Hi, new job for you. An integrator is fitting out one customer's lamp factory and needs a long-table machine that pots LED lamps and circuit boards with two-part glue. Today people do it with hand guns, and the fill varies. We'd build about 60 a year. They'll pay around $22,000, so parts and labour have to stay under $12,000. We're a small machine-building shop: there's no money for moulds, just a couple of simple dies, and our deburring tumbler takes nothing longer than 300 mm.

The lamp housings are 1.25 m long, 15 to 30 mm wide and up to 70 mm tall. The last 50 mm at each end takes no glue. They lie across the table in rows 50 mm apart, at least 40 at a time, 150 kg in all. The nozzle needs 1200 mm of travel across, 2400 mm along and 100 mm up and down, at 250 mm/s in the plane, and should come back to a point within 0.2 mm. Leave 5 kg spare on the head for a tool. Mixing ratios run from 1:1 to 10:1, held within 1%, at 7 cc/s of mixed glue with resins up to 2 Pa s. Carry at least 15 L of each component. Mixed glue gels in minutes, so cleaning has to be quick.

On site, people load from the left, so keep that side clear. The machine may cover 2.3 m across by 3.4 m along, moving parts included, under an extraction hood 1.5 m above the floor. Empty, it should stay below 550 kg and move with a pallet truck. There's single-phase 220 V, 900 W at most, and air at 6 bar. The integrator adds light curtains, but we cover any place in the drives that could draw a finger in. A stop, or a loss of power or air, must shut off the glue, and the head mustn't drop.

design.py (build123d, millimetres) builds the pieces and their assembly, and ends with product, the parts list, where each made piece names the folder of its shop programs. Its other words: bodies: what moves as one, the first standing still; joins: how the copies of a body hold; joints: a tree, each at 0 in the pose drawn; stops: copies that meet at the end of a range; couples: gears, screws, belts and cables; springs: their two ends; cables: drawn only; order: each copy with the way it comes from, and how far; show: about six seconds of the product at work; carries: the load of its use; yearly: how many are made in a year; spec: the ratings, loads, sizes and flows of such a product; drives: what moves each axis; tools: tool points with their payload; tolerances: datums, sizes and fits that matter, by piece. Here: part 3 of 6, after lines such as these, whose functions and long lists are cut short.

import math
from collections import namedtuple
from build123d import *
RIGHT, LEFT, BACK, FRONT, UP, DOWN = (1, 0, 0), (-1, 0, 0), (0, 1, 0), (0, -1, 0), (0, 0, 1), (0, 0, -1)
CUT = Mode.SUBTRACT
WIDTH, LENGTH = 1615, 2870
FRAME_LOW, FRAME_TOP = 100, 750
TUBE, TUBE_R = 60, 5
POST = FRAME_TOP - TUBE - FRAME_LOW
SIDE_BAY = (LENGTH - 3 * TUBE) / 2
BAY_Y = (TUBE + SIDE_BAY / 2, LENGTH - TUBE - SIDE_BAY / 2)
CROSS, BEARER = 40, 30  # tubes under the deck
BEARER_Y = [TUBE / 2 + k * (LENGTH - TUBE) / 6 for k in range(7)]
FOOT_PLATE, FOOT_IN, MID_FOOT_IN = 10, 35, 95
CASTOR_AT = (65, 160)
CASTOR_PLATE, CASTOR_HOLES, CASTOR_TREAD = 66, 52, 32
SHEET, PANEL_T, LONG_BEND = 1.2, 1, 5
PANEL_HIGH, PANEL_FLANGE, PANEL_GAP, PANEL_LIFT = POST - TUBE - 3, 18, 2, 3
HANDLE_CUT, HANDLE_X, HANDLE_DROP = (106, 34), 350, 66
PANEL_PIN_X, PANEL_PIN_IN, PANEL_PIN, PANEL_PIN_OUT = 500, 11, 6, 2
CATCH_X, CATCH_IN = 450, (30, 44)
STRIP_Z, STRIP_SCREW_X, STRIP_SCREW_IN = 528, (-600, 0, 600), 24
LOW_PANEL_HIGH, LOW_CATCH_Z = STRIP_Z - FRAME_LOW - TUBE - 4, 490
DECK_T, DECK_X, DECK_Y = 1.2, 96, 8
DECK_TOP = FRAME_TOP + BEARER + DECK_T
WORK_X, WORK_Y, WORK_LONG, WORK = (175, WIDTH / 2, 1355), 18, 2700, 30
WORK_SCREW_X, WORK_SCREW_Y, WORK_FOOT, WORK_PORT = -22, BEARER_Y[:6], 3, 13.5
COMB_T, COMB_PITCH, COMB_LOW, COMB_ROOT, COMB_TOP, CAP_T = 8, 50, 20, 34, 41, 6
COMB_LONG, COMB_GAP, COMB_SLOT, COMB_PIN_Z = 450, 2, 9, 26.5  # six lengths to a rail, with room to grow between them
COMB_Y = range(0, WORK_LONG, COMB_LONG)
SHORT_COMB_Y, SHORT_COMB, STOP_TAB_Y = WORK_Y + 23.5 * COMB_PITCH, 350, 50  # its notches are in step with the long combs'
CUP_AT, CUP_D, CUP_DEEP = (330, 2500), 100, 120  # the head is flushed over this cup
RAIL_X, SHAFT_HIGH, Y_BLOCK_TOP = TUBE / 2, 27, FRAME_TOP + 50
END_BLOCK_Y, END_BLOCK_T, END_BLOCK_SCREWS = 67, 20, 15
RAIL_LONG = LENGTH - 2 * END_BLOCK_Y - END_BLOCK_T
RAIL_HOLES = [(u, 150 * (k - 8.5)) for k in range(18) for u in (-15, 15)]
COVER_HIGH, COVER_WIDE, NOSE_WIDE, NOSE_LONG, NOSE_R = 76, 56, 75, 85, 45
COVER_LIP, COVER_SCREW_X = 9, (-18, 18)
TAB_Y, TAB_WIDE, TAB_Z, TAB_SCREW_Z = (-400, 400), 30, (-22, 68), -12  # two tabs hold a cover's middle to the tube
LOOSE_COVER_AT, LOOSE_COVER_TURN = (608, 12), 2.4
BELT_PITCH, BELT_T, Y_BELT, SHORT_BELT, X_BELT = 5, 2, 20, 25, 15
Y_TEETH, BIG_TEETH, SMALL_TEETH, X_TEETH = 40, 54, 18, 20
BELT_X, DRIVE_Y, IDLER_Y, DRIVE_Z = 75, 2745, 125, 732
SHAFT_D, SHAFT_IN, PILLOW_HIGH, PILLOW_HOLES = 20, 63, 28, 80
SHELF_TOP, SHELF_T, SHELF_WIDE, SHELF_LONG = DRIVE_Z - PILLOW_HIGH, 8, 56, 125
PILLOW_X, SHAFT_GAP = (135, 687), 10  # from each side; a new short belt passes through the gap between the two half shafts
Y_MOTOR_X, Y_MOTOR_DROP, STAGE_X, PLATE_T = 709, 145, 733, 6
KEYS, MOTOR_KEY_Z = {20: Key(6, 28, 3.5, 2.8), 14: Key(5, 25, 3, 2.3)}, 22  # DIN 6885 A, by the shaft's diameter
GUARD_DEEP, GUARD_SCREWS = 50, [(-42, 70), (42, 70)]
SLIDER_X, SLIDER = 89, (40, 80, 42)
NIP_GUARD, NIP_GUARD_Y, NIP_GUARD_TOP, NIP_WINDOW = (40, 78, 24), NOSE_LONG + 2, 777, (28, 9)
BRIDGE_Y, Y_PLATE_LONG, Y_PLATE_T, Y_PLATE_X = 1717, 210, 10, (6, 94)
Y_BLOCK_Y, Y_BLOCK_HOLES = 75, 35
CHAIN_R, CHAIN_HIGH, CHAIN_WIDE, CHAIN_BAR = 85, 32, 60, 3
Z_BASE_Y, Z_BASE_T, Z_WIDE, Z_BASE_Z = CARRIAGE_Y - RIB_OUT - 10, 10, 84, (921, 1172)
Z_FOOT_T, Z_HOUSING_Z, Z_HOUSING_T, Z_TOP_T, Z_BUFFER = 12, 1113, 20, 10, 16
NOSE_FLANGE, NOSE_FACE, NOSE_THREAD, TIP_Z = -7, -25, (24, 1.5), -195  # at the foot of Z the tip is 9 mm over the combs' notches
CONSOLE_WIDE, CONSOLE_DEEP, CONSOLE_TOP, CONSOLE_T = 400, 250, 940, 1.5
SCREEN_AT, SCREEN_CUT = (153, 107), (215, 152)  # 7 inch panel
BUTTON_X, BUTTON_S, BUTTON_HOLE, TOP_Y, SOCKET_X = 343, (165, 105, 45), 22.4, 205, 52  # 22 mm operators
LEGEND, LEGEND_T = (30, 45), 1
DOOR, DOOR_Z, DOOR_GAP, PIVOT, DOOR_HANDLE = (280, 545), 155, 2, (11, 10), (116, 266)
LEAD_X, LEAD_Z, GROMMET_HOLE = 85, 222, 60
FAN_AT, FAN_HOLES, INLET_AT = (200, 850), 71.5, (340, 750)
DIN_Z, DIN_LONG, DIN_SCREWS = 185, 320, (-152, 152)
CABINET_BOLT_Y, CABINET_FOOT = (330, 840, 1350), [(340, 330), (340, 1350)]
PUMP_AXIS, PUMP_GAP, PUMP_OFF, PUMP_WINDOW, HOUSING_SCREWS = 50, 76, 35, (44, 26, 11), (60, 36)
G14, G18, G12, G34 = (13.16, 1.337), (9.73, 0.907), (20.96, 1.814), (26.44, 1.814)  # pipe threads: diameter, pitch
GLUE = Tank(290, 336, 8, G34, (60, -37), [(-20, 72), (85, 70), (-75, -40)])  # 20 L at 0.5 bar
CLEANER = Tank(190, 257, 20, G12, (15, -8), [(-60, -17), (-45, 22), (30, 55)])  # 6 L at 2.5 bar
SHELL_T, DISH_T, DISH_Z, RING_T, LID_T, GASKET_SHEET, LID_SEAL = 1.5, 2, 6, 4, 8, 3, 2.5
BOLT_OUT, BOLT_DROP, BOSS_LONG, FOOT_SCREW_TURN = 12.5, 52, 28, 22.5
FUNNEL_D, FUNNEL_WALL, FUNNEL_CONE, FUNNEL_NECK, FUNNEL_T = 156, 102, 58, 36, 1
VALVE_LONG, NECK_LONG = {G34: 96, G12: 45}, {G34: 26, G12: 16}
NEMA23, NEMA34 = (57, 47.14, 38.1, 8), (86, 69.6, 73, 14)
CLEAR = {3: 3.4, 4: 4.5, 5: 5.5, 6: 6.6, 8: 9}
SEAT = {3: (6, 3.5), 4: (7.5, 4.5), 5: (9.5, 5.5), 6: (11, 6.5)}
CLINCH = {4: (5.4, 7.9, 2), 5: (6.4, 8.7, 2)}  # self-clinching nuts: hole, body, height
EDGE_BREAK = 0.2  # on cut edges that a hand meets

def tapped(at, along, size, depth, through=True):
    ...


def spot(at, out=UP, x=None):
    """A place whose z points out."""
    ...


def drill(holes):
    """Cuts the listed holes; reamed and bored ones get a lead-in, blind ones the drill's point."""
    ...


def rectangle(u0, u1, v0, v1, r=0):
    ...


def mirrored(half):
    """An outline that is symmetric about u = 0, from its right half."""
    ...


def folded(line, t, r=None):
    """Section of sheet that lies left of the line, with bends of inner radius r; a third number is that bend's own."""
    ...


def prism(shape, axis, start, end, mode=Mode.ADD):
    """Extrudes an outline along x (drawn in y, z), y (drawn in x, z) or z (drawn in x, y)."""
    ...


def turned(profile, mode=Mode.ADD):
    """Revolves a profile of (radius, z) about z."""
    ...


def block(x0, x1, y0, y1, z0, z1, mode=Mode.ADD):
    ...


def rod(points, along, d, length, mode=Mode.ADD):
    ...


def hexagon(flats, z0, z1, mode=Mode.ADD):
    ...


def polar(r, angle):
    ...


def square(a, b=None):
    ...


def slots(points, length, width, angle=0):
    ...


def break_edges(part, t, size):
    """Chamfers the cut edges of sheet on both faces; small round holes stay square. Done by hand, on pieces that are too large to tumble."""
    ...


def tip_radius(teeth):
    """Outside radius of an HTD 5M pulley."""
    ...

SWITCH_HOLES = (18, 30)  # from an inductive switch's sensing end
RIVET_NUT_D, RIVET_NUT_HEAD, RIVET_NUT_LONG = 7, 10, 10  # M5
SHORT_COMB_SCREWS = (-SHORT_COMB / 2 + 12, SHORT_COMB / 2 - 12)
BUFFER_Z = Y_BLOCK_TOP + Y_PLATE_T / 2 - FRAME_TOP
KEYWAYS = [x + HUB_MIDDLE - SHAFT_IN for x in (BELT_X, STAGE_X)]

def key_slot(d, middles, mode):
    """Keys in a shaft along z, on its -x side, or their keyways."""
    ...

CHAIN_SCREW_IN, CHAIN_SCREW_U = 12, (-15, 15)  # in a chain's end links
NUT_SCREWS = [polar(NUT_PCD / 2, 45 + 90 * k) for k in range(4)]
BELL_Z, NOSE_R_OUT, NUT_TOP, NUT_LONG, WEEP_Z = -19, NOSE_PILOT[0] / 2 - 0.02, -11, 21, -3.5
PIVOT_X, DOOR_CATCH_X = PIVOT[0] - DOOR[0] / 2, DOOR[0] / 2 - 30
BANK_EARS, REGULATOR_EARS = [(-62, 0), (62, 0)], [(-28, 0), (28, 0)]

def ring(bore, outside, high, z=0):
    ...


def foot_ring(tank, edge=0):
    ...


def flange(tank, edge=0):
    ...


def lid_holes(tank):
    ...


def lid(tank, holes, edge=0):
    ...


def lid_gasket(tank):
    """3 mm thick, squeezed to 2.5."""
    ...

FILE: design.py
def make_cleaner_foot_ring():
    return foot_ring(CLEANER)


def make_glue_flange(edge=EDGE_BREAK):
    return flange(GLUE, edge)


def make_cleaner_flange():
    return flange(CLEANER)


def make_glue_lid(holes=lid_holes(GLUE), edge=EDGE_BREAK):
    return lid(GLUE, holes, edge)


def make_cleaner_lid(holes=lid_holes(CLEANER)):
    return lid(CLEANER, holes)


def make_glue_gasket():
    return lid_gasket(GLUE)


def make_cleaner_gasket():
    return lid_gasket(CLEANER)


CLEVIS_GAP, CLEVIS_T, CLEVIS_Z, CLEVIS_HOLE = 12, 2, (-17, BOLT_DROP - LID_T), 8.2


def make_clevis():
    """Welded to the shell, with its legs bearing under the flange; x points outward, from the swing bolt's pin."""
    half, (low, top) = CLEVIS_GAP / 2 + CLEVIS_T, CLEVIS_Z
    with BuildPart() as part:
        prism(folded([(-half, top), (-half, low), (half, low), (half, top)], CLEVIS_T), "x", -BOLT_OUT, BOLT_OUT)
        rod([(0, -half, 0)], BACK, CLEVIS_HOLE, 2 * half, CUT)
    return part.part


BOSS_PROFILE, BOSS_BORE = [(15, -BOSS_LONG), (16, 1 - BOSS_LONG), (16, 0)], 16
BOSS_HOLES = tapped((0, 0, -BOSS_LONG), UP, G12, 13, False)


def make_outlet_boss():
    """G1/2"""
    with BuildPart() as part:
        turned([(BOSS_BORE / 2, -BOSS_LONG), *BOSS_PROFILE, (BOSS_BORE / 2, 0)])
        drill(BOSS_HOLES)
    return part.part


FUNNEL_LINE = [(10, 0), (FUNNEL_NECK / 2, 0, 3), (FUNNEL_D / 2, FUNNEL_CONE, 6), (FUNNEL_D / 2, FUNNEL_CONE + FUNNEL_WALL - 1, 2), (FUNNEL_D / 2 + 5, FUNNEL_CONE + FUNNEL_WALL)]


def make_funnel():
    with BuildPart() as part:
        turned(folded(FUNNEL_LINE, FUNNEL_T))
        break_edges(part, FUNNEL_T, EDGE_BREAK)
    return part.part


def neck_profile(thread):
    r, end = thread[0] / 2, -NECK_LONG[thread] - 12
    return [(r - 1.5, end), (r, end + 1.5), (r, -6), (16.5, -6), (16.5, 0)]


NECK_BORE = {G34: 18, G12: 14}


def neck(thread):
    """Welded under a funnel; it screws into the filling valve."""
    profile = neck_profile(thread)
    with BuildPart() as part:
        turned([(NECK_BORE[thread] / 2, profile[0][1]), *profile, (NECK_BORE[thread] / 2, 0)])
    return part.part


def make_glue_neck():
    return neck(G34)


def make_cleaner_neck():
    return neck(G12)


# ---------------------------------------------------------------- bought parts
CAP_HEAD, BUTTON_HEAD, NUT = {3: 5.5, 4: 7, 5: 8.5, 6: 10, 8: 13}, {3: 5.7, 4: 7.6, 5: 9.5, 6: 10.5}, {4: (7, 3.2), 6: (10, 5.2), 8: (13, 6.8), 20: (30, 18)}
KEY, HEX_HEAD = {3: 2.5, 4: 3, 5: 4, 6: 5, 8: 6}, {8: 5.3}
BEARINGS = {"608": (8, 12.5, 13.1, 22, 7), "626": (6, 10.2, 10.8, 19, 6)}


def make_standard(designation):
    """A screw, nut, pin, rivet or standoff by its standard and size."""
    standard, size = designation.split()
    d, length = (*map(float, size.lstrip("M").split("x")), 0)[:2]
    with BuildPart() as part:
        if standard == "ISO4762":
            r = CAP_HEAD[d] / 2
            turned([(0, -length), (0.4 * d, -length), (d / 2, 0.1 * d - length), (d / 2, 0), (r, 0), (r, 0.9 * d), (r - 0.1 * d, d), (0, d)])
            hexagon(KEY[d], 0.45 * d, d, CUT)
        elif standard == "ISO7380":
            r = BUTTON_HEAD[d] / 2
            turned([(0, -length), (0.4 * d, -length), (d / 2, 0.1 * d - length), (d / 2, 0), (r, 0), (r, 0.08 * d), (0.78 * r, 0.37 * d), (0.4 * d, 0.55 * d), (0, 0.55 * d)])
            hexagon(0.62 * d, 0.2 * d, d, CUT)
        elif standard == "ISO4017":
            rod([(0, 0, 0)], DOWN, d, length)
            hexagon(NUT[d][0], 0, HEX_HEAD[d])
        elif standard == "CLINCH":
            shank, body, high = CLINCH[d]
            turned([(d / 2, -0.9), (shank / 2, -0.9), (shank / 2, 0), (body / 2, 0), (body / 2, high), (d / 2, high)])
        elif standard == "STUD":
            turned([(0, 0), (d / 2, 0), (d / 2, length - 0.12 * d), (0.38 * d, length), (0, length)])
        elif standard == "ISO10511":
            flats, high = NUT[d]
            hexagon(flats, 0, high)
            turned([(0, high), (0.47 * flats, high), (0.4 * flats, high + 1.8), (0, high + 1.8)])
            rod([(0, 0, 0)], UP, d, high + 1.8, CUT)
        elif standard == "ISO4026":
            rod([(0, 0, 0)], DOWN, d, length)
            hexagon(d / 2, -0.5 * d, 0, CUT)
        elif standard == "ISO4032":
            hexagon(NUT[d][0], 0, NUT[d][1])
            rod([(0, 0, 0)], UP, d, NUT[d][1], CUT)
        elif standard == "ISO2338":
            turned([(0, 0), (0.4 * d, 0), (d / 2, 0.1 * d), (d / 2, length - 0.1 * d), (0.4 * d, length), (0, length)])
        elif standard == "RIVET":
            head = [(0.875 * d, 0), (0.7 * d, 0.35 * d), (0.35 * d, 0.55 * d), (0, 0.6 * d)]
            turned([(d / 2, 0), *head, *[(r, -length - z) for r, z in head[::-1]], (d / 2, -length)])
        elif standard == "STANDOFF":
            turned(rectangle(d / 2, {3: 4.2, 5: 7.1}[d] / 2, 0, length))
    return part.part


def make_bearing_ring(number, outer):
    bore, inner, race, outside, width = BEARINGS[number]
    return ring(race, outside, width) if outer else ring(bore, inner, width)


def make_clip():
    with BuildPart() as part:
        turned(rectangle(5, 10, 0, 1.2))
        prism([(0, -4.1), (11, -4.1), (11, 4.1), (0, 4.1)], "z", 0, 1.2, CUT)
    return part.part


def make_seal(bore, outside, wide):
    """0.08 tight in its seat."""
    return ring(bore, outside + 0.08, wide)


def make_bush(bore, outside, long):
    """ISO 2795, 0.03 tight in its seat."""
    return ring(bore, outside + 0.03, long)


def make_rivet_nut():
    """Drawn without the bulge that setting raises behind the wall"""
    with BuildPart() as part:
        turned([(2.5, -RIVET_NUT_LONG), (RIVET_NUT_D / 2, -RIVET_NUT_LONG), (RIVET_NUT_D / 2, 0), (RIVET_NUT_HEAD / 2, 0), (RIVET_NUT_HEAD / 2, 1), (2.5, 1)])
    return part.part


SHOULDER = 5


def make_door_pivot():
    """Shoulder screw; z = 0 is the shoulder's end."""
    with BuildPart() as part:
        turned([(0, -5), (2, -5), (2, 0), (2.5, 0), (2.5, SHOULDER), (4.5, SHOULDER), (4.5, SHOULDER + 4), (0, SHOULDER + 4)])
        hexagon(2.5, SHOULDER + 1.5, SHOULDER + 4, CUT)
    return part.part


EARTH_WASHER, EARTH_LUG = 0.5, (18, 0.8, 2.5)


def make_earth_lug():
    long, t, r = EARTH_LUG
    with BuildPart() as part:
        rod([(0, 0, 0)], UP, 8, t)
        block(0, 10, -2, 2, 0, t)
        rod([(8, 0, r + 0.2)], RIGHT, 2 * r, long - 8)
        rod([(0, 0, 0)], UP, 4.3, t, CUT)
    return part.part


def make_o_ring(bore, cord):
    with BuildPart() as part:
        Torus((bore + cord) / 2, cord / 2)
    return part.part


def make_waste_cup():
    """Hangs in the deck by its rim"""
    r = CUP_D / 2
    with BuildPart() as part:
        turned([(0, -CUP_DEEP), (r - 6, -CUP_DEEP), (r, 0), (r + 5, 0), (r + 5, 1), (r - 1, 1), (r - 7, 1 - CUP_DEEP), (0, 1 - CUP_DEEP)])
    return part.part


def make_foot_pad():
    with BuildPart() as part:
        turned([(0, 0), (47, 0, 3), (47, 11, 4), (20, 24), (10, 24), (10, 12), (0, 12)])
    return part.part


def make_foot_stud():
    with BuildPart() as part:
        rod([(0, 0, 12)], UP, 20, 106)
        hexagon(30, 24, 52)
    return part.part


def make_castor_fork():
    half, inner = CASTOR_PLATE / 2, CASTOR_TREAD / 2 + 1
    with BuildPart() as part:
        prism(rectangle(-half, half, -half, half, 6), "z", -3, 0)
        rod([(0, 0, -3)], DOWN, 52, 11)
        prism([(-15, -14), (15, -14), (32, -55, 8), (20, -68, 8), (8, -55, 8)], "x", -inner - 3, inner + 3)
        block(-inner, inner, -20, 40, -70, -17, CUT)
        rod([(-inner, 20, -55)], RIGHT, 8, 2 * inner)
        rod([(*p, 0) for p in square(CASTOR_HOLES)], DOWN, CLEAR[6], 3, CUT)
    return part.part


def make_castor_wheel():
    half = CASTOR_TREAD / 2
    with BuildPart() as part:
        turned([(4.05, -half), (31, -half, 5), (31, half, 5), (4.05, half)])
    return part.part


def make_handle(sheet):
    """Recessed pull with raised end caps; a barb on each end wall snaps behind the sheet."""
    a, b = HANDLE_CUT[0] / 2 - 0.2, HANDLE_CUT[1] / 2 - 0.2
    with BuildPart() as part:
        prism(rectangle(-a - 4, a + 4, -b - 4, b + 4, 2), "y", -2.5, 0)
        block(-a, a, 0, 16, -b, b)
        for s in (-1, 1):
            prism([(s * a, sheet + 0.05), (s * (a + 0.7), sheet + 0.05), (s * a, 6)], "z", -6, 6)
            prism(rectangle(s * a - 4, s * a + 4, -b - 4, b + 4, 2), "y", -4, -2.5)
        block(1.2 - a, a - 1.2, 0, 14.8, 1.2 - b, b - 1.2, CUT)
        prism(rectangle(6 - a, a - 6, 1.2 - b, b - 9, 2), "y", -2.5, 0, CUT)
    return part.part


CATCH_HIGH = 15


def make_catch(sheet):
    with BuildPart() as part:
        prism([(sheet, -CATCH_HIGH), (52, -CATCH_HIGH), (52, 0), (22, 0), (22, -7), (sheet, -7)], "x", -8, 8)
        rod([(0, y, 0) for y in CATCH_IN], DOWN, CLEAR[4], CATCH_HIGH, CUT)
    return part.part


def make_slot_nut():
    with BuildPart() as part:
        block(-7.5, 7.5, -8, 8, -4.5, 0)
        rod([(0, 0, 0)], DOWN, 5, 4.5, CUT)
    return part.part


def make_y_rail():
    with BuildPart() as part:
        prism(mirrored([(22.5, 0), (22.5, 5), (9.5, 5), (4, 16), (4, 19)]), "y", -RAIL_LONG / 2, RAIL_LONG / 2)
        rod([(0, -RAIL_LONG / 2, SHAFT_HIGH)], BACK, 20, RAIL_LONG)
        rod([(*p, 0) for p in RAIL_HOLES], UP, CLEAR[5], 5, CUT)
    return part.part


def make_y_block():
    top = Y_BLOCK_TOP - FRAME_TOP - SHAFT_HIGH
    with BuildPart() as part:
        prism([(-24, top), (-24, 10), (-22, 8), (-22, -10), (-17, -16), (-10, -16), (-5, -8), (5, -8), (10, -16), (17, -16), (22, -10), (22, 8), (24, 10), (24, top)], "y", -25, 25)
        rod([(0, -25, 0)], BACK, 20.06, 50, CUT)
        rod([(0, -25, 0), (0, 23, 0)], BACK, 32, 2, CUT)
        rod([(*p, top) for p in square(Y_BLOCK_HOLES)], DOWN, 6, 12, CUT)
    return part.part


# Profile rails and blocks lie along x on z = 0: width, height, groove height, hole, seat; block width, length, top, underside, holes
Guide = namedtuple("Guide", "wide high groove hole seat block_wide block_long top under holes screw")
SIZE_15 = Guide(15, 15, 10, 4.5, (7.5, 5.3), 34, 61.4, 28, 4.3, (26, 26), (4, 5))
SIZE_12 = Guide(12, 8, 5.5, 3.5, (6, 4.5), 27, 34.7, 13, 3, (15, 20), (3, 3.5))


def rail_section(guide, play=0):
    a, g = guide.wide / 2 + play, guide.groove
    return mirrored([(a, 0), (a, g - 1.5), (a - 1.2, g), (a, g + 1.5), (a, guide.high + play)])


def profile_rail(guide, start, end, holes):
    with BuildPart() as part:
        prism(rail_section(guide), "x", start, end)
        rod([(x, 0, guide.high) for x in holes], DOWN, guide.hole, guide.high, CUT)
        rod([(x, 0, guide.high) for x in holes], DOWN, *guide.seat, CUT)
    return part.part


def rail_block(guide):
    with BuildPart() as part:
        prism(rectangle(-guide.block_wide / 2, guide.block_wide / 2, guide.under, guide.top, 0.8), "x", -guide.block_long / 2, guide.block_long / 2)
        prism(rail_section(guide, 0.03), "x", -guide.block_long / 2, guide.block_long / 2, CUT)
        rod([(*p, guide.top) for p in square(*guide.holes)], DOWN, *guide.screw, CUT)
    return part.part


def make_buffer(d, high, stud, stud_long):
    with BuildPart() as part:
        turned([(0, -stud_long), (stud / 2, -stud_long), (stud / 2, 0), (d / 2, 0), (d / 2, high, 2), (0, high)])
    return part.part


SWITCH, SWITCH_GAP = (36, 16, 12), 2


def make_switch():
    """x = 0 is the sensing end."""
    with BuildPart() as part:
        prism(rectangle(0, SWITCH[0], -SWITCH[1] / 2, SWITCH[1] / 2, 1.5), "z", 0, SWITCH[2])
        rod([(x, 0, 0) for x in SWITCH_HOLES], UP, CLEAR[3], SWITCH[2], CUT)
        rod([(x, 0, SWITCH[2]) for x in SWITCH_HOLES], DOWN, *SEAT[3], CUT)
    return part.part


PILLOW_FOOT, PILLOW_SCREW_Z = 9, 15.5


def make_pillow_block():
    with BuildPart() as part:
        block(-10, 10, -50, 50, -PILLOW_HIGH, PILLOW_FOOT - PILLOW_HIGH)
        block(-10, 10, -24, 24, PILLOW_FOOT - PILLOW_HIGH, 0)
        rod([(-10, 0, 0)], RIGHT, 52, 20)
        rod([(-10, 0, 0)], RIGHT, 28.1, 20, CUT)
        rod([(-4, 0, 0)], RIGHT, 32.1, 8, CUT)
        rod([(0, s * PILLOW_HOLES / 2, -PILLOW_HIGH) for s in (-1, 1)], UP, 10, PILLOW_FOOT, CUT)
    return part.part


def make_pillow_ring():
    """Inner ring, with a collar for its set screw."""
    with BuildPart() as part:
        turned([(10, -10), (14, -10), (14, -3.95), (16, -3.95), (16, 3.95), (14, 3.95), (14, 11), (16.5, 11), (16.5, 20), (10, 20)])
        rod([(0, 0, PILLOW_SCREW_Z)], RIGHT, 5, 17, CUT)
    return part.part


# HTD 5M pulleys about the belt's middle: teeth, belt width, flanged, bore, hub diameter and length, set screw
Pulley = namedtuple("Pulley", "teeth belt flanged bore hub screw")
Y_PULLEY, BIG_PULLEY = Pulley(Y_TEETH, Y_BELT, True, SHAFT_D, (34, 14), 5), Pulley(BIG_TEETH, SHORT_BELT, False, SHAFT_D, (34, 14), 5)
SMALL_PULLEY, X_PULLEY = Pulley(SMALL_TEETH, SHORT_BELT, True, NEMA34[3], (26, 7), 4), Pulley(X_TEETH, X_BELT, True, NEMA23[3], (19, 7), 4)


def toothed(teeth, belt, flanged, rim=2):
    r, half = tip_radius(teeth), belt / 2 + (0.5 if flanged else rim)
    with BuildSketch() as face:
        Circle(r)
        with PolarLocations(r - 0.6, teeth, 180 / teeth):
            Circle(1.5, mode=CUT)
    prism(face.sketch, "z", -half, half)
    if flanged:
        rod([(0, 0, half), (0, 0, -belt / 2 - rim)], UP, 2 * r + 5.3, rim - 0.5)


def set_screw_z(pulley):
    return pulley.belt / 2 + 2 + pulley.hub[1] / 2


def make_pulley(pulley):
    with BuildPart() as part:
        toothed(pulley.teeth, pulley.belt, pulley.flanged)
        rod([(0, 0, pulley.belt / 2 + 2)], UP, *pulley.hub)
        rod([(0, 0, -20)], UP, pulley.bore, 60, CUT)
        rod([(0, 0, set_screw_z(pulley))], RIGHT, pulley.screw, pulley.hub[0], CUT)
        if pulley.bore in KEYS:
            key = KEYS[pulley.bore]
            block(-pulley.bore / 2 - key.in_hub, 0, -key.wide / 2 - 0.02, key.wide / 2 + 0.02, -20, 40, CUT)
    return part.part


def make_key(d):
    with BuildPart() as part:
        key_slot(d, [0], Mode.ADD)
    return part.part


def make_guard_spacer():
    with BuildPart() as part:
        male((5,), PLATE_T, 8, GUARD_DEEP)
        rod([(0, 0, GUARD_DEEP)], DOWN, 5, 10, CUT)
    return part.part


SHAFT_COUPLING = (SHAFT_D, 42, 65)


def make_idler(teeth, belt, rim, sleeve, recess):
    """Toothed idler with two ball bearings in it, whose outer rings it takes."""
    with BuildPart() as part:
        toothed(teeth, belt, True, rim)
        rod([(0, 0, -20)], UP, sleeve + 0.1, 40, CUT)
        rod([(0, 0, -4.05)], UP, sleeve + 4.1, 8.1, CUT)
        rod([(0, 0, recess[1]), (0, 0, -recess[1] - 5)], UP, recess[0], 5, CUT)
    return part.part


def make_idler_sleeve(bore, outside, long):
    r = outside / 2
    with BuildPart() as part:
        turned([(bore / 2, -long / 2), (r, -long / 2), (r, -4), (r + 2, -4), (r + 2, 4), (r, 4), (r, long / 2), (bore / 2, long / 2)])
    return part.part


def make_belt(first, second, distance, wide):
    """Round a pulley at the origin and one along x; drawn closed and without teeth"""
    r1, r2 = tip_radius(first), tip_radius(second)
    lean = math.degrees(math.acos((r1 - r2) / distance))
    with BuildPart() as part:
        for grow, mode in ((BELT_T, Mode.ADD), (0, CUT)):
            a, b = Vector(polar(r1 + grow, lean)), Vector(polar(r2 + grow, lean)) + Vector(distance, 0)
            with BuildSketch(Plane.XY.offset(-wide / 2)):
                with BuildLine():
                    Line(a, b)
                    ThreePointArc(b, (distance + r2 + grow, 0), (b.X, -b.Y))
                    Line((b.X, -b.Y), (a.X, -a.Y))
                    ThreePointArc((a.X, -a.Y), (-r1 - grow, 0), a)
                make_face()
            extrude(amount=wide, dir=UP, mode=mode)
    return part.part


# Motors stand on their flange at z = 0, shaft up: flange, length, flange thickness, hole, shaft length
Motor = namedtuple("Motor", "nema long ear hole shaft")
BIG_MOTOR, X_MOTOR, Z_MOTOR, MIXER_MOTOR = Motor(NEMA34, 114, 10, 6.6, 37), Motor(NEMA23, 76, 5, 4.5, 25), Motor(NEMA23, 88, 5, 4.5, 21), Motor(NEMA23, 112, 5, 4.5, 25)
SHAFT_FLAT, END_BELL, SEAM = 0.5, 13, 0.8


def motor_flange(nema, ear, hole):
    side, holes, pilot, _ = nema
    prism(rectangle(-side / 2, side / 2, -side / 2, side / 2, 4), "z", -ear, 0)
    rod([(0, 0, 0)], UP, pilot, 1.6)
    rod([(*p, 0) for p in square(holes)], DOWN, hole, ear, CUT)


def motor_section(a, b, r):
    corner = [(a, b), (b, b, r), (b, a)]
    return mirrored([*[(p[0], -p[1], *p[2:]) for p in corner[::-1]], *corner])


def make_motor(motor):
    """A stack between two end bells, with a seam at each."""
    side, holes, _, shaft = motor.nema
    a, b = side / 2, holes / 2 - motor.hole
    with BuildPart() as part:
        motor_flange(motor.nema, motor.ear, motor.hole)
        prism(motor_section(a - SEAM, b, motor.hole / 2), "z", -motor.long, -motor.ear)
        for z0, z1 in ((-motor.long, END_BELL - motor.long), (END_BELL + SEAM - motor.long, -END_BELL - SEAM), (-END_BELL, -motor.ear)):
            prism(motor_section(a, b, motor.hole / 2), "z", z0, z1)
        rod([(0, 0, 6 - motor.long)], UP, shaft + 0.06, motor.long, CUT)
        rod([(0, 0, 14 - motor.long)], UP, side / 2 + 0.4, motor.long - 28, CUT)
    return part.part


def make_rotor(motor, keyed=False):
    side, _, _, shaft = motor.nema
    with BuildPart() as part:
        rod([(0, 0, 6.1 - motor.long)], UP, shaft, motor.long + motor.shaft - 6.1)
        rod([(0, 0, 14.1 - motor.long)], UP, side / 2, motor.long - 28.2)
        if keyed:
            key_slot(shaft, [MOTOR_KEY_Z], CUT)
        else:
            block(shaft / 2 - SHAFT_FLAT, shaft, -shaft, shaft, 2, motor.shaft, CUT)
    return part.part


def make_coupling(outside, long, first, second):
    with BuildPart() as part:
        turned([(first / 2, 0), (outside / 2, 0), (outside / 2, long / 3), (outside / 2 - 1, long / 3), (outside / 2 - 1, 2 * long / 3), (outside / 2, 2 * long / 3), (outside / 2, long),
                (second / 2, long), (second / 2, long / 2 + 0.5), (2, long / 2 + 0.5), (2, long / 2 - 0.5), (first / 2, long / 2 - 0.5)])
    return part.part


LOCK_NUT_Z = Z_HOUSING_Z + Z_HOUSING_T


def make_ball_screw():
    """z = 0 at the shoulder under the fixed bearings; the ball track isn't drawn"""
    low = Z_BASE_Z[0] + 0.5 - Z_HOUSING_Z
    with BuildPart() as part:
        turned([(0, low - 8.5), (3.5, low - 8.5), (4.003, low - 8), (4.003, low), (6, low), (6, 0), (4.003, 0), (4.003, Z_HOUSING_T), (4, Z_HOUSING_T), (4, 44.5), (3.5, 45), (0, 45)])
    return part.part


NUT_FLANGE = 10


def make_ball_nut():
    with BuildPart() as part:
        turned([(6.05, -32), (12, -32), (12, 0), (20, 0), (20, NUT_FLANGE), (6.05, NUT_FLANGE)])
        block(-20, 20, -15, 15, -32, NUT_FLANGE, Mode.INTERSECT)
        rod([(*p, 0) for p in NUT_SCREWS], UP, CLEAR[4], NUT_FLANGE, CUT)
    return part.part


def make_lock_nut():
    with BuildPart() as part:
        hexagon(12, 1, 8)
        rod([(0, 0, 0)], UP, 11.5, 1)
        rod([(0, 0, 0)], UP, 8, 8, CUT)
    return part.part


CHAIN_PITCH, CHAIN_END = math.pi * CHAIN_R / 6, 25

def make_chain(runs, moving):
    """About the middle of its bend, with both runs along +x. The run in the tray and the part that
    travels are two pieces that slide on each other instead of rolling link by link"""
    lower, upper = runs
    inner, outer, half = CHAIN_R - CHAIN_HIGH / 2, CHAIN_R + CHAIN_HIGH / 2, CHAIN_WIDE / 2
    links = ([Pos(k * CHAIN_PITCH, -CHAIN_R) for k in range(1, int((lower - CHAIN_END - 8) / CHAIN_PITCH) + 1)] * (not moving)
             + [Rot(0, 0, -30 * k) * Pos(0, -CHAIN_R) for k in range(7)]
             + [Pos(k * CHAIN_PITCH, CHAIN_R) for k in range(1, int((upper - CHAIN_END - 8) / CHAIN_PITCH) + 1)] * moving)
    with BuildSketch() as plates:
        Circle(outer)
        Circle(inner, mode=CUT)
        Rectangle(outer, 2 * outer, align=(Align.MIN, Align.CENTER), mode=CUT)
        for run, z in ((lower, -CHAIN_R), (upper, CHAIN_R)):
            with Locations((0, z)):
                Rectangle(run, CHAIN_HIGH, align=(Align.MIN, Align.CENTER))
    with BuildSketch() as bars:
        with Locations(*[link * Pos(0, s * (CHAIN_HIGH - CHAIN_BAR - 0.6) / 2) for link in links for s in (-1, 1)]):
            Rectangle(14, CHAIN_BAR - 0.2)
        with Locations((lower - CHAIN_END, -outer), (upper - CHAIN_END, inner)):
            Rectangle(CHAIN_END, CHAIN_BAR, align=Align.MIN)
    with BuildSketch() as pivots:
        with Locations(*[link * Pos(-CHAIN_PITCH / 2, 0) for link in links]):
            Circle(4)
        with Locations(*[link * Pos(-10, 0) for link in links]):
            Rectangle(SEAM, CHAIN_HIGH + 4)
    with BuildPart() as part:
        prism(plates.sketch, "y", -half, 5 - half)
        prism(plates.sketch, "y", half - 5, half)
        prism(bars.sketch, "y", 5 - half, half - 5)
        prism(pivots.sketch, "y", -half, 1.5 - half, CUT)
        prism(pivots.sketch, "y", half - 1.5, half, CUT)
        rod([(run - CHAIN_SCREW_IN, u, z) for run, z in ((lower, -outer), (upper, inner)) for u in CHAIN_SCREW_U], UP, CLEAR[4], CHAIN_BAR, CUT)
        block(-outer, lower, -half, half, *((0.6 - inner, outer) if moving else (-outer, 0.2 - inner)), Mode.INTERSECT)
    return part.part


def make_mixing_tube():
    """The throw-away tube that is fitted for work"""
    with BuildPart() as part:
        turned([(10, BELL_Z), (11.1, BELL_Z), (11.1, BELL_Z - 10), (6.5, BELL_Z - 10), (6.5, TIP_Z + 20), (2, TIP_Z), (1.2, TIP_Z), (5.5, TIP_Z + 20), (5.5, NOSE_FACE - 3), (10, NOSE_FACE - 1)])
    return part.part


def make_mixing_element():
    with BuildPart() as part:
        turned([(0, TIP_Z + 24), (1.5, TIP_Z + 24), (1.5, -47), (4, -45), (4, -30), (2, -30), (2, -43), (0, -43)])
        with Locations(*[Pos(0, 0, -52 - 9 * k) * Rot(0, 0, 90 * k) * Rot(25, 0, 0) for k in range(13)]):
            Box(9, 1.2, 7)
    return part.part


def male(thread, depth, flats, high):
    """The stud and the hexagon of a fitting that stands on z = 0."""
    rod([(0, 0, 0)], DOWN, thread[0], depth)
    hexagon(flats, 0, high)


ELBOW_OUT, FERRULE = 13, 60


def make_hose_elbow():
    with BuildPart() as part:
        male(G14, 7, 14, 5)
        block(-7, 7, -7, 7, 5, ELBOW_OUT + 7)
        rod([(7, 0, ELBOW_OUT)], RIGHT, 14, 22)
        rod([(29, 0, ELBOW_OUT)], RIGHT, 11, FERRULE - 29)
        rod([(0, 0, -7)], UP, 5, 7 + ELBOW_OUT + 2.5, CUT)
        rod([(0, 0, ELBOW_OUT)], RIGHT, 5, FERRULE, CUT)
    return part.part


FLUSH_INLET, FLUSH_BRANCH = (22, 42), (20, 26)  # the branches swing clear of the hose elbows while they are screwed in


def make_flush_valve():
    """Feeds side B through its own check, and side A by the branch."""
    with BuildPart() as part:
        male(G18, 7, 12, 6)
        rod([(0, 0, 6)], UP, 14, 46)
        rod([(0, 0, FLUSH_INLET[1])], RIGHT, 10, FLUSH_INLET[0])
        rod([(0, 0, FLUSH_BRANCH[1])], RIGHT, 8, FLUSH_BRANCH[0])
        rod([(0, 0, 52)], UP, 5, 8)
    return part.part


def make_flush_knob():
    with BuildPart() as part:
        turned([(2.5, 54), (6, 54), (9, 60), (9, 74, 3), (0, 74), (0, 60), (2.5, 60)])
    return part.part


def make_flush_check():
    with BuildPart() as part:
        male(G18, 7, 12, 6)
        rod([(0, 0, 6)], UP, 12, FLUSH_BRANCH[1])
        rod([(0, 0, FLUSH_BRANCH[1])], RIGHT, 8, FLUSH_BRANCH[0])
    return part.part


AIR_FITTING = 18


def make_air_fitting():
    with BuildPart() as part:
        male((5,), 4, 9, 6)
        rod([(0, 0, 6)], UP, 9, AIR_FITTING - 6)
        rod([(0, 0, -4)], UP, 2.5, AIR_FITTING + 4, CUT)
    return part.part


def make_touchscreen():
    a, b = SCREEN_CUT[0] / 2 - 0.5, SCREEN_CUT[1] / 2 - 0.5
    with BuildPart() as part:
        prism(rectangle(-a - 6, a + 6, -b - 6, b + 6, 6), "z", 0, 6)
        block(-a, a, -b, b, -30, 0)
        prism(rectangle(-88, 88, -56, 56, 4), "z", 5, 6, CUT)
        block(-77, 77, -44, 44, 3, 6, CUT)
        rod([(s * SCREEN_SCREW_X, 0, -30) for s in (-1, 1)], UP, 4, 8, CUT)
    return part.part


SCREEN_SCREW_X = 99


def make_screen_glass():
    with BuildPart() as part:
        block(-77, 77, -44, 44, 3, 4.5)
    return part.part


def make_screen_clamp():
    with BuildPart() as part:
        prism([(92, -32), (116, -32), (116, -CONSOLE_T), (112, -CONSOLE_T), (112, -30), (92, -30)], "y", -8, 8)
        rod([(SCREEN_SCREW_X, 0, -32)], UP, CLEAR[4], 2, CUT)
    return part.part


OPERATOR_LONG = 45


def make_operator():
    with BuildPart() as part:
        turned([(0, -OPERATOR_LONG), (10, -OPERATOR_LONG), (10, -14), (11, -14), (11, 0), (14.5, 0), (14.5, 9, 2), (11, 9), (11, 3), (0, 3)])
    return part.part


def make_legend_plate():
    half = LEGEND[0] / 2
    with BuildPart() as part:
        prism(rectangle(-half, half, -half, LEGEND[1] - half, 2), "z", 0, LEGEND_T)
        block(1 - half, half - 1, half + 1, LEGEND[1] - half - 1, LEGEND_T, 2 * LEGEND_T)
        rod([(0, 0, 0)], UP, BUTTON_HOLE, LEGEND_T, CUT)
    return part.part


def make_button_cap():
    with BuildPart() as part:
        turned([(0, 3), (10.9, 3), (10.9, 13, 2), (0, 13)])
    return part.part


def make_selector_knob():
    with BuildPart() as part:
        rod([(0, 0, 3)], UP, 21.8, 9)
        prism(rectangle(-3.5, 3.5, -10, 10, 2), "z", 12, 24)
    return part.part


def make_mushroom():
    with BuildPart() as part:
        turned([(0, 3), (10.9, 3), (10.9, 17), (20, 21), (20, 28, 4), (0, 30)])
    return part.part


def make_service_socket():
    with BuildPart() as part:
        prism(rectangle(-30, 30, -19, 19, 4), "z", 0, 11)
        rod([(0, 0, 0)], DOWN, 22, 25)
    return part.part


PENDANT = (28, 130, 210)


def make_pendant():
    with BuildPart() as part:
        prism(rectangle(-PENDANT[1] / 2, PENDANT[1] / 2, 0, PENDANT[2], 12), "x", 0, PENDANT[0])
        block(PENDANT[0] - 1, PENDANT[0], -48, 48, 130, 192, CUT)
    return part.part


def make_gland():
    with BuildPart() as part:
        male((12,), 8, 15, 3.5)
        turned([(0, 3.5), (6, 3.5), (6, 5.5), (8.4, 5.5), (8.4, 16), (6, 22), (0, 22)])
        rod([(0, 0, -8)], UP, 6, 30, CUT)
    return part.part


def make_grommet():
    r = GROMMET_HOLE / 2
    with BuildPart() as part:
        turned([(r - 3, -2), (r + 1.5, -2), (r + 1.5, 0), (r, 0), (r, 3.5), (r + 1.5, 3.5), (r + 1.5, 5.5), (r - 3, 5.5)])
    return part.part


def make_fan():
    with BuildPart() as part:
        prism(rectangle(-40, 40, -40, 40, 4), "z", 0, 25)
        turned(rectangle(17, 38, 3, 25), CUT)
        for k in range(4):
            prism([polar(r, 90 * k + a) for r, a in ((19, 6), (38, 4), (38, 30), (38, 60), (38, 86), (19, 84))], "z", 0, 3, CUT)
        rod([(*p, 0) for p in square(FAN_HOLES)], UP, 4, 25, CUT)
    return part.part


def make_mains_inlet():
    with BuildPart() as part:
        prism(rectangle(-25, 25, -29, 29, 6), "z", 0, 3)
        block(-13.7, 13.7, -23.7, 23.7, -28, 0)
        block(-12, 12, -21, -5, -14, 3, CUT)
        block(-10, 10, 6, 20, 3, 7)
        rod([(s * 20, 0, 0) for s in (-1, 1)], UP, CLEAR[4], 3, CUT)
    return part.part


def make_inlet_boot():
    """Stretches by a twentieth over the inlet's body and terminals"""
    with BuildPart() as part:
        block(-15.5, 15.5, -25.5, 25.5, -50, -10)
        block(-12.9, 12.9, -22.5, 22.5, -48, -10, CUT)
        prism(slots([(0, -5)], 20, 8, 90), "z", -50, -48, CUT)
    return part.part


def make_din_rail():
    with BuildPart() as part:
        prism(mirrored([(13.5, 0), (13.5, 6.5), (17.5, 6.5), (17.5, 7.5), (12.5, 7.5), (12.5, 1)]), "x", -DIN_LONG / 2, DIN_LONG / 2)
        rod([(x, 0, 0) for x in DIN_SCREWS], UP, CLEAR[4], 1, CUT)
    return part.part


# Units on the 35 mm rail: place along it, width, height, depth
DIN_UNITS = {"Breaker": (-122, 36, 82, 68), "Contactor": (-76, 45, 77, 85), "Stop relay": (-37, 22.5, 99, 112), "Logic supply": (2, 40, 125, 113), "Terminal strip": (81, 100, 45, 42), "Earth block": (139, 14, 60, 42)}


def make_din_unit(name):
    _, wide, high, deep = DIN_UNITS[name]
    with BuildPart() as part:
        prism(mirrored([(high / 2, 7.5), (high / 2, deep - 14), (high / 2 - 12, deep - 14), (high / 2 - 12, deep)]), "x", -wide / 2, wide / 2)
        for s in (-1, 1):
            prism([(s * y, z) for y, z in ((17.55, 7.5), (17.55, 6.45), (17, 6.45), (17.55, 3), (18.7, 3), (18.7, 7.5))], "x", -6, 6)
    return part.part


EAR_T = 3
PLC, DRIVE_SUPPLY, BIG_DRIVER, SMALL_DRIVER, VALVE_BANK = (126, 90, 80), (208, 115, 50), (48, 126, 97), (34, 100, 75), (108, 80, 60)


def make_unit(size, ears):
    """A cased unit with two screw ears and a row of terminals on its front."""
    wide, high, deep = size
    with BuildPart() as part:
        prism(rectangle(-wide / 2, wide / 2, -high / 2, high / 2, 2), "z", 0, deep)
        for x, y in ears:
            block(x - 9, x + 9, y - 9, y + 9, 0, EAR_T)
        block(4 - wide / 2, wide / 2 - 4, -high / 2 + 4, -high / 2 + 7, deep - 2, deep, CUT)
        rod([(*p, 0) for p in ears], UP, CLEAR[4], EAR_T, CUT)
    return part.part


def make_regulator():
    """On its wall plate, z out of the wall, y up."""
    with BuildPart() as part:
        block(-36, 36, -12, 12, 0, EAR_T)
        block(-20, 20, -20, 20, EAR_T, 46)
        rod([(0, 20, 26)], BACK, 30, 42)
        rod([(0, -20, 26)], FRONT, 36, 80)
        rod([(0, 0, 46)], UP, 40, 20)
        rod([(*p, 0) for p in REGULATOR_EARS], UP, CLEAR[4], EAR_T, CUT)
    return part.part


PUMP_PORT, PUMP_SHAFT, PUMP_RETURN = 58, 32, (-24, 47, -PUMP_OFF)


def make_pump():
    """z as on a motor; the inlet points to +y, with a branch for the relief's return, and the G1/4 outlet to -x."""
    with BuildPart() as part:
        motor_flange(NEMA34, BIG_MOTOR.ear, BIG_MOTOR.hole)
        prism(rectangle(-28, 28, -36, 36, 12), "z", -70, -BIG_MOTOR.ear)
        rod([(0, 0, -PUMP_OFF)], BACK, 20, PUMP_PORT)
        rod([PUMP_RETURN], RIGHT, 10, -PUMP_RETURN[0])
        rod([(0, 0, -PUMP_OFF)], LEFT, 22, PUMP_PORT)
        rod([(-PUMP_PORT, 0, -PUMP_OFF)], RIGHT, G14[0], 12, CUT)
        rod([(0, 0, -60)], UP, 14.06, 62, CUT)
        rod([(0, 0, -45)], UP, 30.1, 20, CUT)
    return part.part


def make_pump_shaft():
    with BuildPart() as part:
        rod([(0, 0, -59.9)], UP, 14, 59.9 + PUMP_SHAFT)
        rod([(0, 0, -44.95)], UP, 30, 19.9)
    return part.part


CROSS_PORT, CROSS_LONG, RELIEF_OUT, SENSOR_LONG = (13, 20), 56, (24, 0, 22), 62


def make_pump_cross():
    """On a pump's outlet: the relief on one side, the pressure sensor on the other, and the hose's ferrule at the end."""
    half, z = CROSS_PORT
    with BuildPart() as part:
        male(G14, 10, 19, 6)
        block(-10, 10, -half, half, 6, 2 * z - 6)
        rod([(0, 0, 6)], UP, 13, CROSS_LONG - 6)
        for s in (-1, 1):
            rod([(0, s * half, z)], (0, -s, 0), G14[0], 9, CUT)
    return part.part


def make_glue_relief():
    with BuildPart() as part:
        male(G14, 8, 19, 34)
        turned([(0, 34), (8, 34), (8, 56), (5, 58), (5, 64), (0, 64)])
        rod([RELIEF_OUT], LEFT, 10, RELIEF_OUT[0])
    return part.part


def make_pressure_sensor():
    with BuildPart() as part:
        male(G14, 8, 19, 8)
        turned([(0, 8), (9.5, 8), (9.5, 48), (6, 50), (6, SENSOR_LONG), (0, SENSOR_LONG)])
    return part.part


VALVE_BODY, STEM = {G34: 50, G12: 28}, 9


def make_ball_valve(thread):
    d, long = VALVE_BODY[thread], VALVE_LONG[thread]
    with BuildPart() as part:
        male(thread, LID_T, thread[0] + 6, long)
        turned([(0, 0.2 * long), (d / 2 - 4, 0.2 * long), (d / 2, 0.28 * long), (d / 2, 0.72 * long), (d / 2 - 4, 0.8 * long), (0, 0.8 * long)] if thread == G34 else rectangle(0, d / 2 + 2, 0.3 * long, 0.7 * long))
        rod([(0, 0, long / 2)], RIGHT, STEM, d / 2 + 12)
        rod([(0, 0, long)], DOWN, thread[0], 14, CUT)
        rod([(0, 0, -LID_T)], UP, NECK_BORE[thread], long, CUT)
    return part.part


def make_valve_lever(long):
    """Across the passage when shut; z is the valve's stem."""
    with BuildPart() as part:
        prism(rectangle(-9, long, -8, 8, 5), "z", 0, 4)
        turned(rectangle(STEM / 2, 7, -3, 0))
    return part.part


FILTER_LONG = 90


def make_filter():
    with BuildPart() as part:
        male(G12, 12, 27, 10)
        turned([(0, 10), (20, 10, 3), (20, 70, 3), (10, 70), (10, FILTER_LONG), (0, FILTER_LONG)])
        rod([(0, 0, -12)], UP, 12, FILTER_LONG + 12, CUT)
    return part.part


def make_relief_valve():
    with BuildPart() as part:
        male(G14, LID_T, 17, 10)
        turned([(0, 10), (8, 10), (8, 22), (12, 24), (12, 34), (5, 38), (5, 44), (0, 44)])
    return part.part


COCK_PORT, COCK_HIGH = (20, 0, 16), 26


def make_air_cock():
    """A quarter turn shuts the tank's air off and vents the tank, before it is filled or opened; its check keeps the tanks' vapours apart."""
    with BuildPart() as part:
        male(G14, LID_T, 15, 8)
        rod([(0, 0, 8)], UP, 15, COCK_HIGH - 8)
        rod([COCK_PORT], LEFT, 12, COCK_PORT[0])
        rod([(0, 0, COCK_HIGH)], UP, 5, 4)
    return part.part


def make_cock_knob():
    with BuildPart() as part:
        rod([(0, 0, COCK_HIGH)], UP, 15, 4)
        prism(slots([(0, 0)], 22, 6), "z", COCK_HIGH + 4, COCK_HIGH + 12)
        rod([(0, 0, COCK_HIGH)], UP, 5, 4, CUT)
    return part.part


def make_level_switch():
    with BuildPart() as part:
        male(G14, LID_T, 17, 10)
        rod([(0, 0, -LID_T)], DOWN, 10, 270)
    return part.part


def make_vent_valve():
    with BuildPart() as part:
        male(G14, LID_T, 18, 48)
        rod([(0, 0, 36)], RIGHT, STEM, 14)
    return part.part


SWING_BOLT = BOLT_DROP + LID_SEAL + LID_T + 10


def make_swing_bolt():
    with BuildPart() as part:
        rod([(0, -4.5, 0)], BACK, 18, 9)
        rod([(0, 0, 0)], UP, 8, SWING_BOLT)
        rod([(0, -4.5, 0)], BACK, 8.1, 9, CUT)
    return part.part


def make_eye_nut():
    with BuildPart() as part:
        with Locations(spot((0, 0, 22), BACK)):
            Torus(14, 4)
        turned([(0, 0), (10, 0), (10, 7), (7, 12.5), (0, 12.5)])
        rod([(0, 0, 0)], UP, 8, 13, CUT)
    return part.part


# ---------------------------------------------------------------- places of all copies
def on(places, points, out=UP, x=None):
    """Places at these points of each of those places."""
    return [place * spot(p, out, x) for place in places for p in points]


def both(x):
    return x, WIDTH - x


def rotated(x, y, z, turn):
    return Pos(x, y, z) * Rot(0, 0, turn)


def inside(places, x=0, y=0, z=0):
    return [place * Pos(x, y, z) for place in places]


def ends(z):
    return [rotated(WIDTH / 2, 0, z, 0), rotated(WIDTH / 2, LENGTH, z, 180)]


def sides(ys, z):
    return [rotated(x, y, z, turn) for x, turn in zip(both(0), (-90, 90)) for y in ys]


SET_SCREW = 6


def set_screws(places, pulley, flat=0):
    return on(places, [(pulley.bore / 2 - flat + SET_SCREW, 0, set_screw_z(pulley))], RIGHT)


def motor_screws(places, motor, z=None):
    return on(places, [(*p, -motor.ear if z is None else z) for p in square(motor.nema[1])], DOWN if z is None else UP)


AT = {}
LOW_Z, TOP_Z, POST_Z, PANEL_Z = FRAME_LOW + TUBE / 2, FRAME_TOP - TUBE / 2, FRAME_LOW + POST / 2, FRAME_LOW + TUBE
POST_Y = (TUBE / 2, LENGTH / 2, LENGTH - TUBE / 2)
posts = [spot((x, y, POST_Z), RIGHT, UP) for x in both(TUBE / 2) for y in POST_Y]
AT["Post"], AT["Tray post"], AT["Rear tray post"] = posts[:4], posts[4:5], posts[5:]
AT["Left top rail"], AT["Right top rail"] = [[p] for p in inside(sides([LENGTH / 2], TOP_Z), y=TUBE / 2)]
AT["End top rail"], AT["End sill"] = inside(ends(TOP_Z), y=TUBE / 2), inside(ends(LOW_Z), y=TUBE / 2)
sills = inside(sides(BAY_Y, LOW_Z), y=TUBE / 2)
AT["Side sill"], AT["Cabinet sill"] = [*sills[:2], sills[3]], [sills[2]]
AT["Tie"] = [Pos(WIDTH / 2, LENGTH / 2, LOW_Z)]
AT["Cross member"] = [Pos(WIDTH / 2, y, FRAME_TOP - CROSS / 2) for y in BEARER_Y[1:-1]]
AT["Deck bearer"] = [Pos(WIDTH / 2, y, FRAME_TOP + BEARER / 2) for y in BEARER_Y]
PLATE_Z = FRAME_LOW - FOOT_PLATE
AT["Corner plate"] = [Pos(0, 0, PLATE_Z), Pos(WIDTH, 0, FRAME_LOW) * Rot(0, 180, 0), Pos(0, LENGTH, FRAME_LOW) * Rot(180, 0, 0), rotated(WIDTH, LENGTH, PLATE_Z, 180)]
inner_feet = [(x, LENGTH / 2) for x in both(MID_FOOT_IN)] + [(WIDTH + x, y) for x, y in CABINET_FOOT]
AT["Foot plate"] = [Pos(*p, PLATE_Z) for p in inner_feet]
AT["Foot pad"] = AT["Foot stud"] = [Pos(*p) for p in [(x, y) for y in (FOOT_IN, LENGTH - FOOT_IN) for x in both(FOOT_IN)] + inner_feet]
AT["Foot nut"] = on(AT["Foot pad"], [(0, 0, PLATE_Z)], DOWN)
AT["Castor fork"] = [rotated(x, LENGTH - CASTOR_AT[1], PLATE_Z, 180) for x in both(CASTOR_AT[0])]
AT["Castor wheel"] = on(AT["Castor fork"], [(0, 20, -55)], RIGHT)
AT["Castor screw"] = on(AT["Castor fork"], [(*p, -3) for p in square(CASTOR_HOLES)], DOWN)

AT["Side panel"], AT["End panel"], AT["Low panel"] = sides(BAY_Y, PANEL_Z)[:2], ends(PANEL_Z), sides(BAY_Y, PANEL_Z)[3:]
panels = AT["Side panel"] + AT["End panel"]
AT["Fixed strip"] = sides(BAY_Y, FRAME_TOP - TUBE)[2:]
AT["Strip screw"] = on(AT["Fixed strip"], [(x, STRIP_SCREW_IN, -PANEL_T) for x in STRIP_SCREW_X], DOWN)
DOOR_X = WIDTH + CONSOLE_WIDE / 2
AT["Door"] = [Pos(DOOR_X, 0, DOOR_Z)]
AT["Handle"] = [p * Pos(s * HANDLE_X, 0, high - HANDLE_DROP) for places, high in ((panels, PANEL_HIGH), (AT["Low panel"], LOW_PANEL_HIGH)) for p in places for s in (-1, 1)]
AT["Door handle"] = [AT["Door"][0] * Pos(DOOR_HANDLE[0], 0, DOOR_HANDLE[1]) * Rot(0, 90, 0)]
AT["Panel pin"] = on(panels + AT["Low panel"], [(s * PANEL_PIN_X, PANEL_PIN_IN, PANEL_PIN_OUT) for s in (-1, 1)], DOWN)
AT["Catch"] = ([p * Pos(s * CATCH_X, 0, PANEL_HIGH + PANEL_LIFT) for p in panels for s in (-1, 1)]
               + [p * Pos(s * SIDE_BAY / 2, 0, LOW_CATCH_Z - PANEL_Z) * Rot(0, s * 90, 0) for p in AT["Low panel"] for s in (-1, 1)])
AT["Door catch"] = inside(AT["Door"], DOOR_CATCH_X, 0, DOOR[1] + PANEL_LIFT)
AT["Catch screw"], AT["Door catch screw"] = (on(AT[name], [(0, y, -CATCH_HIGH) for y in CATCH_IN], DOWN) for name in ("Catch", "Door catch"))

AT["Deck"] = [Pos(WIDTH / 2, DECK_Y, DECK_TOP) * Rot(-90, 0, 0)]
AT["Nip guard"] = [rotated(x, y, NIP_GUARD_TOP, turn) * Rot(-90, 0, 0) for x in both(DECK_X - NIP_GUARD[0] / 2) for y, turn in ((NIP_GUARD_Y, 0), (LENGTH - NIP_GUARD_Y, 180))]
AT["Waste cup"] = [Pos(*CUP_AT, DECK_TOP)]
AT["Work rail"] = [Pos(x, WORK_Y, DECK_TOP) for x in WORK_X]
AT["Pale comb"], AT["Comb"] = ([rail * Pos(0, y) for rail in rails for y in COMB_Y] for rails in (AT["Work rail"][:1], AT["Work rail"][1:]))
AT["Comb screw"] = on(AT["Pale comb"] + AT["Comb"], [(WORK / 2, COMB_LONG / 2, COMB_PIN_Z)], RIGHT)
AT["Deck screw"] = on(AT["Work rail"], [(WORK_SCREW_X, y - WORK_Y, WORK_FOOT) for y in WORK_SCREW_Y])
AT["Rivet nut"] = inside(AT["Deck screw"], z=-WORK_FOOT - DECK_T)
AT["Rail cap"] = AT["Work rail"]
AT["Rail cap screw"] = on(AT["Rail cap"], [(0, -CAP_T, WORK_PORT)], FRONT)
AT["Short comb"], AT["Stop tab"] = ([Pos(WORK_X[0] - WORK / 2, y, DECK_TOP)] for y in (SHORT_COMB_Y, STOP_TAB_Y))
slot_places = on(AT["Short comb"], [(0, y, WORK / 2) for y in SHORT_COMB_SCREWS], LEFT, UP) + on(AT["Stop tab"], [(0, 0, WORK / 2)], LEFT, UP)
AT["Slot nut"], AT["Slot screw"] = inside(slot_places, z=-2), inside(slot_places, z=COMB_T)

AT["Y rail"] = [Pos(x, LENGTH / 2, FRAME_TOP) for x in both(RAIL_X)]
AT["Y rail screw"] = on(AT["Y rail"], [(*p, 5) for p in RAIL_HOLES])
AT["Y block"] = [Pos(x, BRIDGE_Y + s * Y_BLOCK_Y, FRAME_TOP + SHAFT_HIGH) for x in both(RAIL_X) for s in (-1, 1)]
AT["End block"] = [rotated(x, y, FRAME_TOP, turn) for y, turn in ((END_BLOCK_Y, 0), (LENGTH - END_BLOCK_Y, 180)) for x in both(RAIL_X)]
AT["End block screw"] = on(AT["End block"], [(s * END_BLOCK_SCREWS / 2, 0, 65) for s in (-1, 1)])
AT["Y buffer"] = on(AT["End block"], [(0, END_BLOCK_T / 2, BUFFER_Z)], BACK)
AT["Cover strip"] = [rotated(*LOOSE_COVER_AT, DECK_TOP + SHEET, LOOSE_COVER_TURN) * Rot(0, -90, 0) * Pos(0, LENGTH / 2), rotated(WIDTH, LENGTH / 2, FRAME_TOP, 180)]
AT["Front nose band"] = inside(AT["Cover strip"], NOSE_WIDE / 2, -LENGTH / 2)
AT["Rear nose band"] = [p * rotated(NOSE_WIDE / 2, LENGTH / 2, 0, 180) for p in AT["Cover strip"]]
AT["Nose cheek"] = [p * rotated(x, s * LENGTH / 2, 0, turn) for p in AT["Cover strip"] for s, turn in ((-1, 0), (1, 180)) for x in (SHEET / 2, NOSE_WIDE - SHEET / 2)]
AT["Cover screw"] = on(AT["End block"][1::2], [(x, 0, COVER_HIGH) for x in COVER_SCREW_X])
AT["Cover tab"] = [p * Pos(0, y) for p in AT["Cover strip"] for y in TAB_Y]
AT["Tab screw"] = on(AT["Cover tab"][2:], [(-SHEET, 0, TAB_SCREW_Z)], LEFT)

AT["Shelf"] = [Pos(x, DRIVE_Y, SHELF_TOP) for x in sorted(x for u in PILLOW_X for x in both(u))]
AT["Pillow block"] = inside(AT["Shelf"], z=PILLOW_HIGH)
AT["Pillow ring"] = [place * spot((0, 0, 0), way, UP) for place, way in zip(AT["Pillow block"], 2 * (RIGHT, LEFT))]
AT["Pillow screw"] = on(AT["Shelf"], [(0, s * PILLOW_HOLES / 2, PILLOW_FOOT) for s in (-1, 1)])
AT["Cross shaft"] = [spot((x, DRIVE_Y, DRIVE_Z), way, FRONT) for x, way in zip(both(SHAFT_IN), (RIGHT, LEFT))]
AT["Shaft key"] = inside(AT["Cross shaft"], z=KEYWAYS[0]) + inside(AT["Cross shaft"][:1], z=KEYWAYS[1])
AT["Shaft coupling"] = [spot(((WIDTH - SHAFT_COUPLING[2]) / 2, DRIVE_Y, DRIVE_Z), RIGHT)]
AT["Y pulley"] = [spot((x, DRIVE_Y, DRIVE_Z), way, FRONT) for x, way in zip(both(BELT_X), (RIGHT, LEFT))]
AT["Big pulley"] = [spot((STAGE_X, DRIVE_Y, DRIVE_Z), RIGHT, FRONT)]
AT["Shaft set screw"] = set_screws(AT["Y pulley"], Y_PULLEY) + set_screws(AT["Big pulley"], BIG_PULLEY) + on(AT["Pillow ring"], [(SHAFT_D / 2 + SET_SCREW, 0, PILLOW_SCREW_Z)], RIGHT)
Y_MOTOR_Z = DRIVE_Z - Y_MOTOR_DROP
AT["Y motor plate"] = [Pos(Y_MOTOR_X, DRIVE_Y, Y_MOTOR_Z)]
AT["Y motor"] = AT["Y rotor"] = [spot((Y_MOTOR_X, DRIVE_Y, Y_MOTOR_Z), RIGHT, FRONT)]
AT["Y motor screw"], AT["Y motor nut"] = motor_screws(AT["Y motor"], BIG_MOTOR), motor_screws(AT["Y motor"], BIG_MOTOR, PLATE_T)
AT["Belt guard"] = inside(AT["Y motor plate"], x=PLATE_T)
AT["Guard spacer"], AT["Guard screw"] = (on(AT["Belt guard"], [(x, *p) for p in GUARD_SCREWS], RIGHT) for x in (0, GUARD_DEEP + SHEET))
AT["Small pulley"] = [spot((STAGE_X, DRIVE_Y, Y_MOTOR_Z), LEFT, FRONT)]
AT["Motor key"], AT["Y set screw"] = inside(AT["Y rotor"], z=MOTOR_KEY_Z), set_screws(AT["Small pulley"], SMALL_PULLEY)
AT["Short belt"] = [spot((STAGE_X, DRIVE_Y, DRIVE_Z), RIGHT, DOWN)]
AT["Y belt"] = AT["Y pulley"]
AT["Idler shelf"] = AT["Idler slider"] = [Pos(SLIDER_X + SLIDER[0] / 2, IDLER_Y, SHELF_TOP), Pos(WIDTH - SLIDER_X - SLIDER[0] / 2, IDLER_Y, SHELF_TOP)]
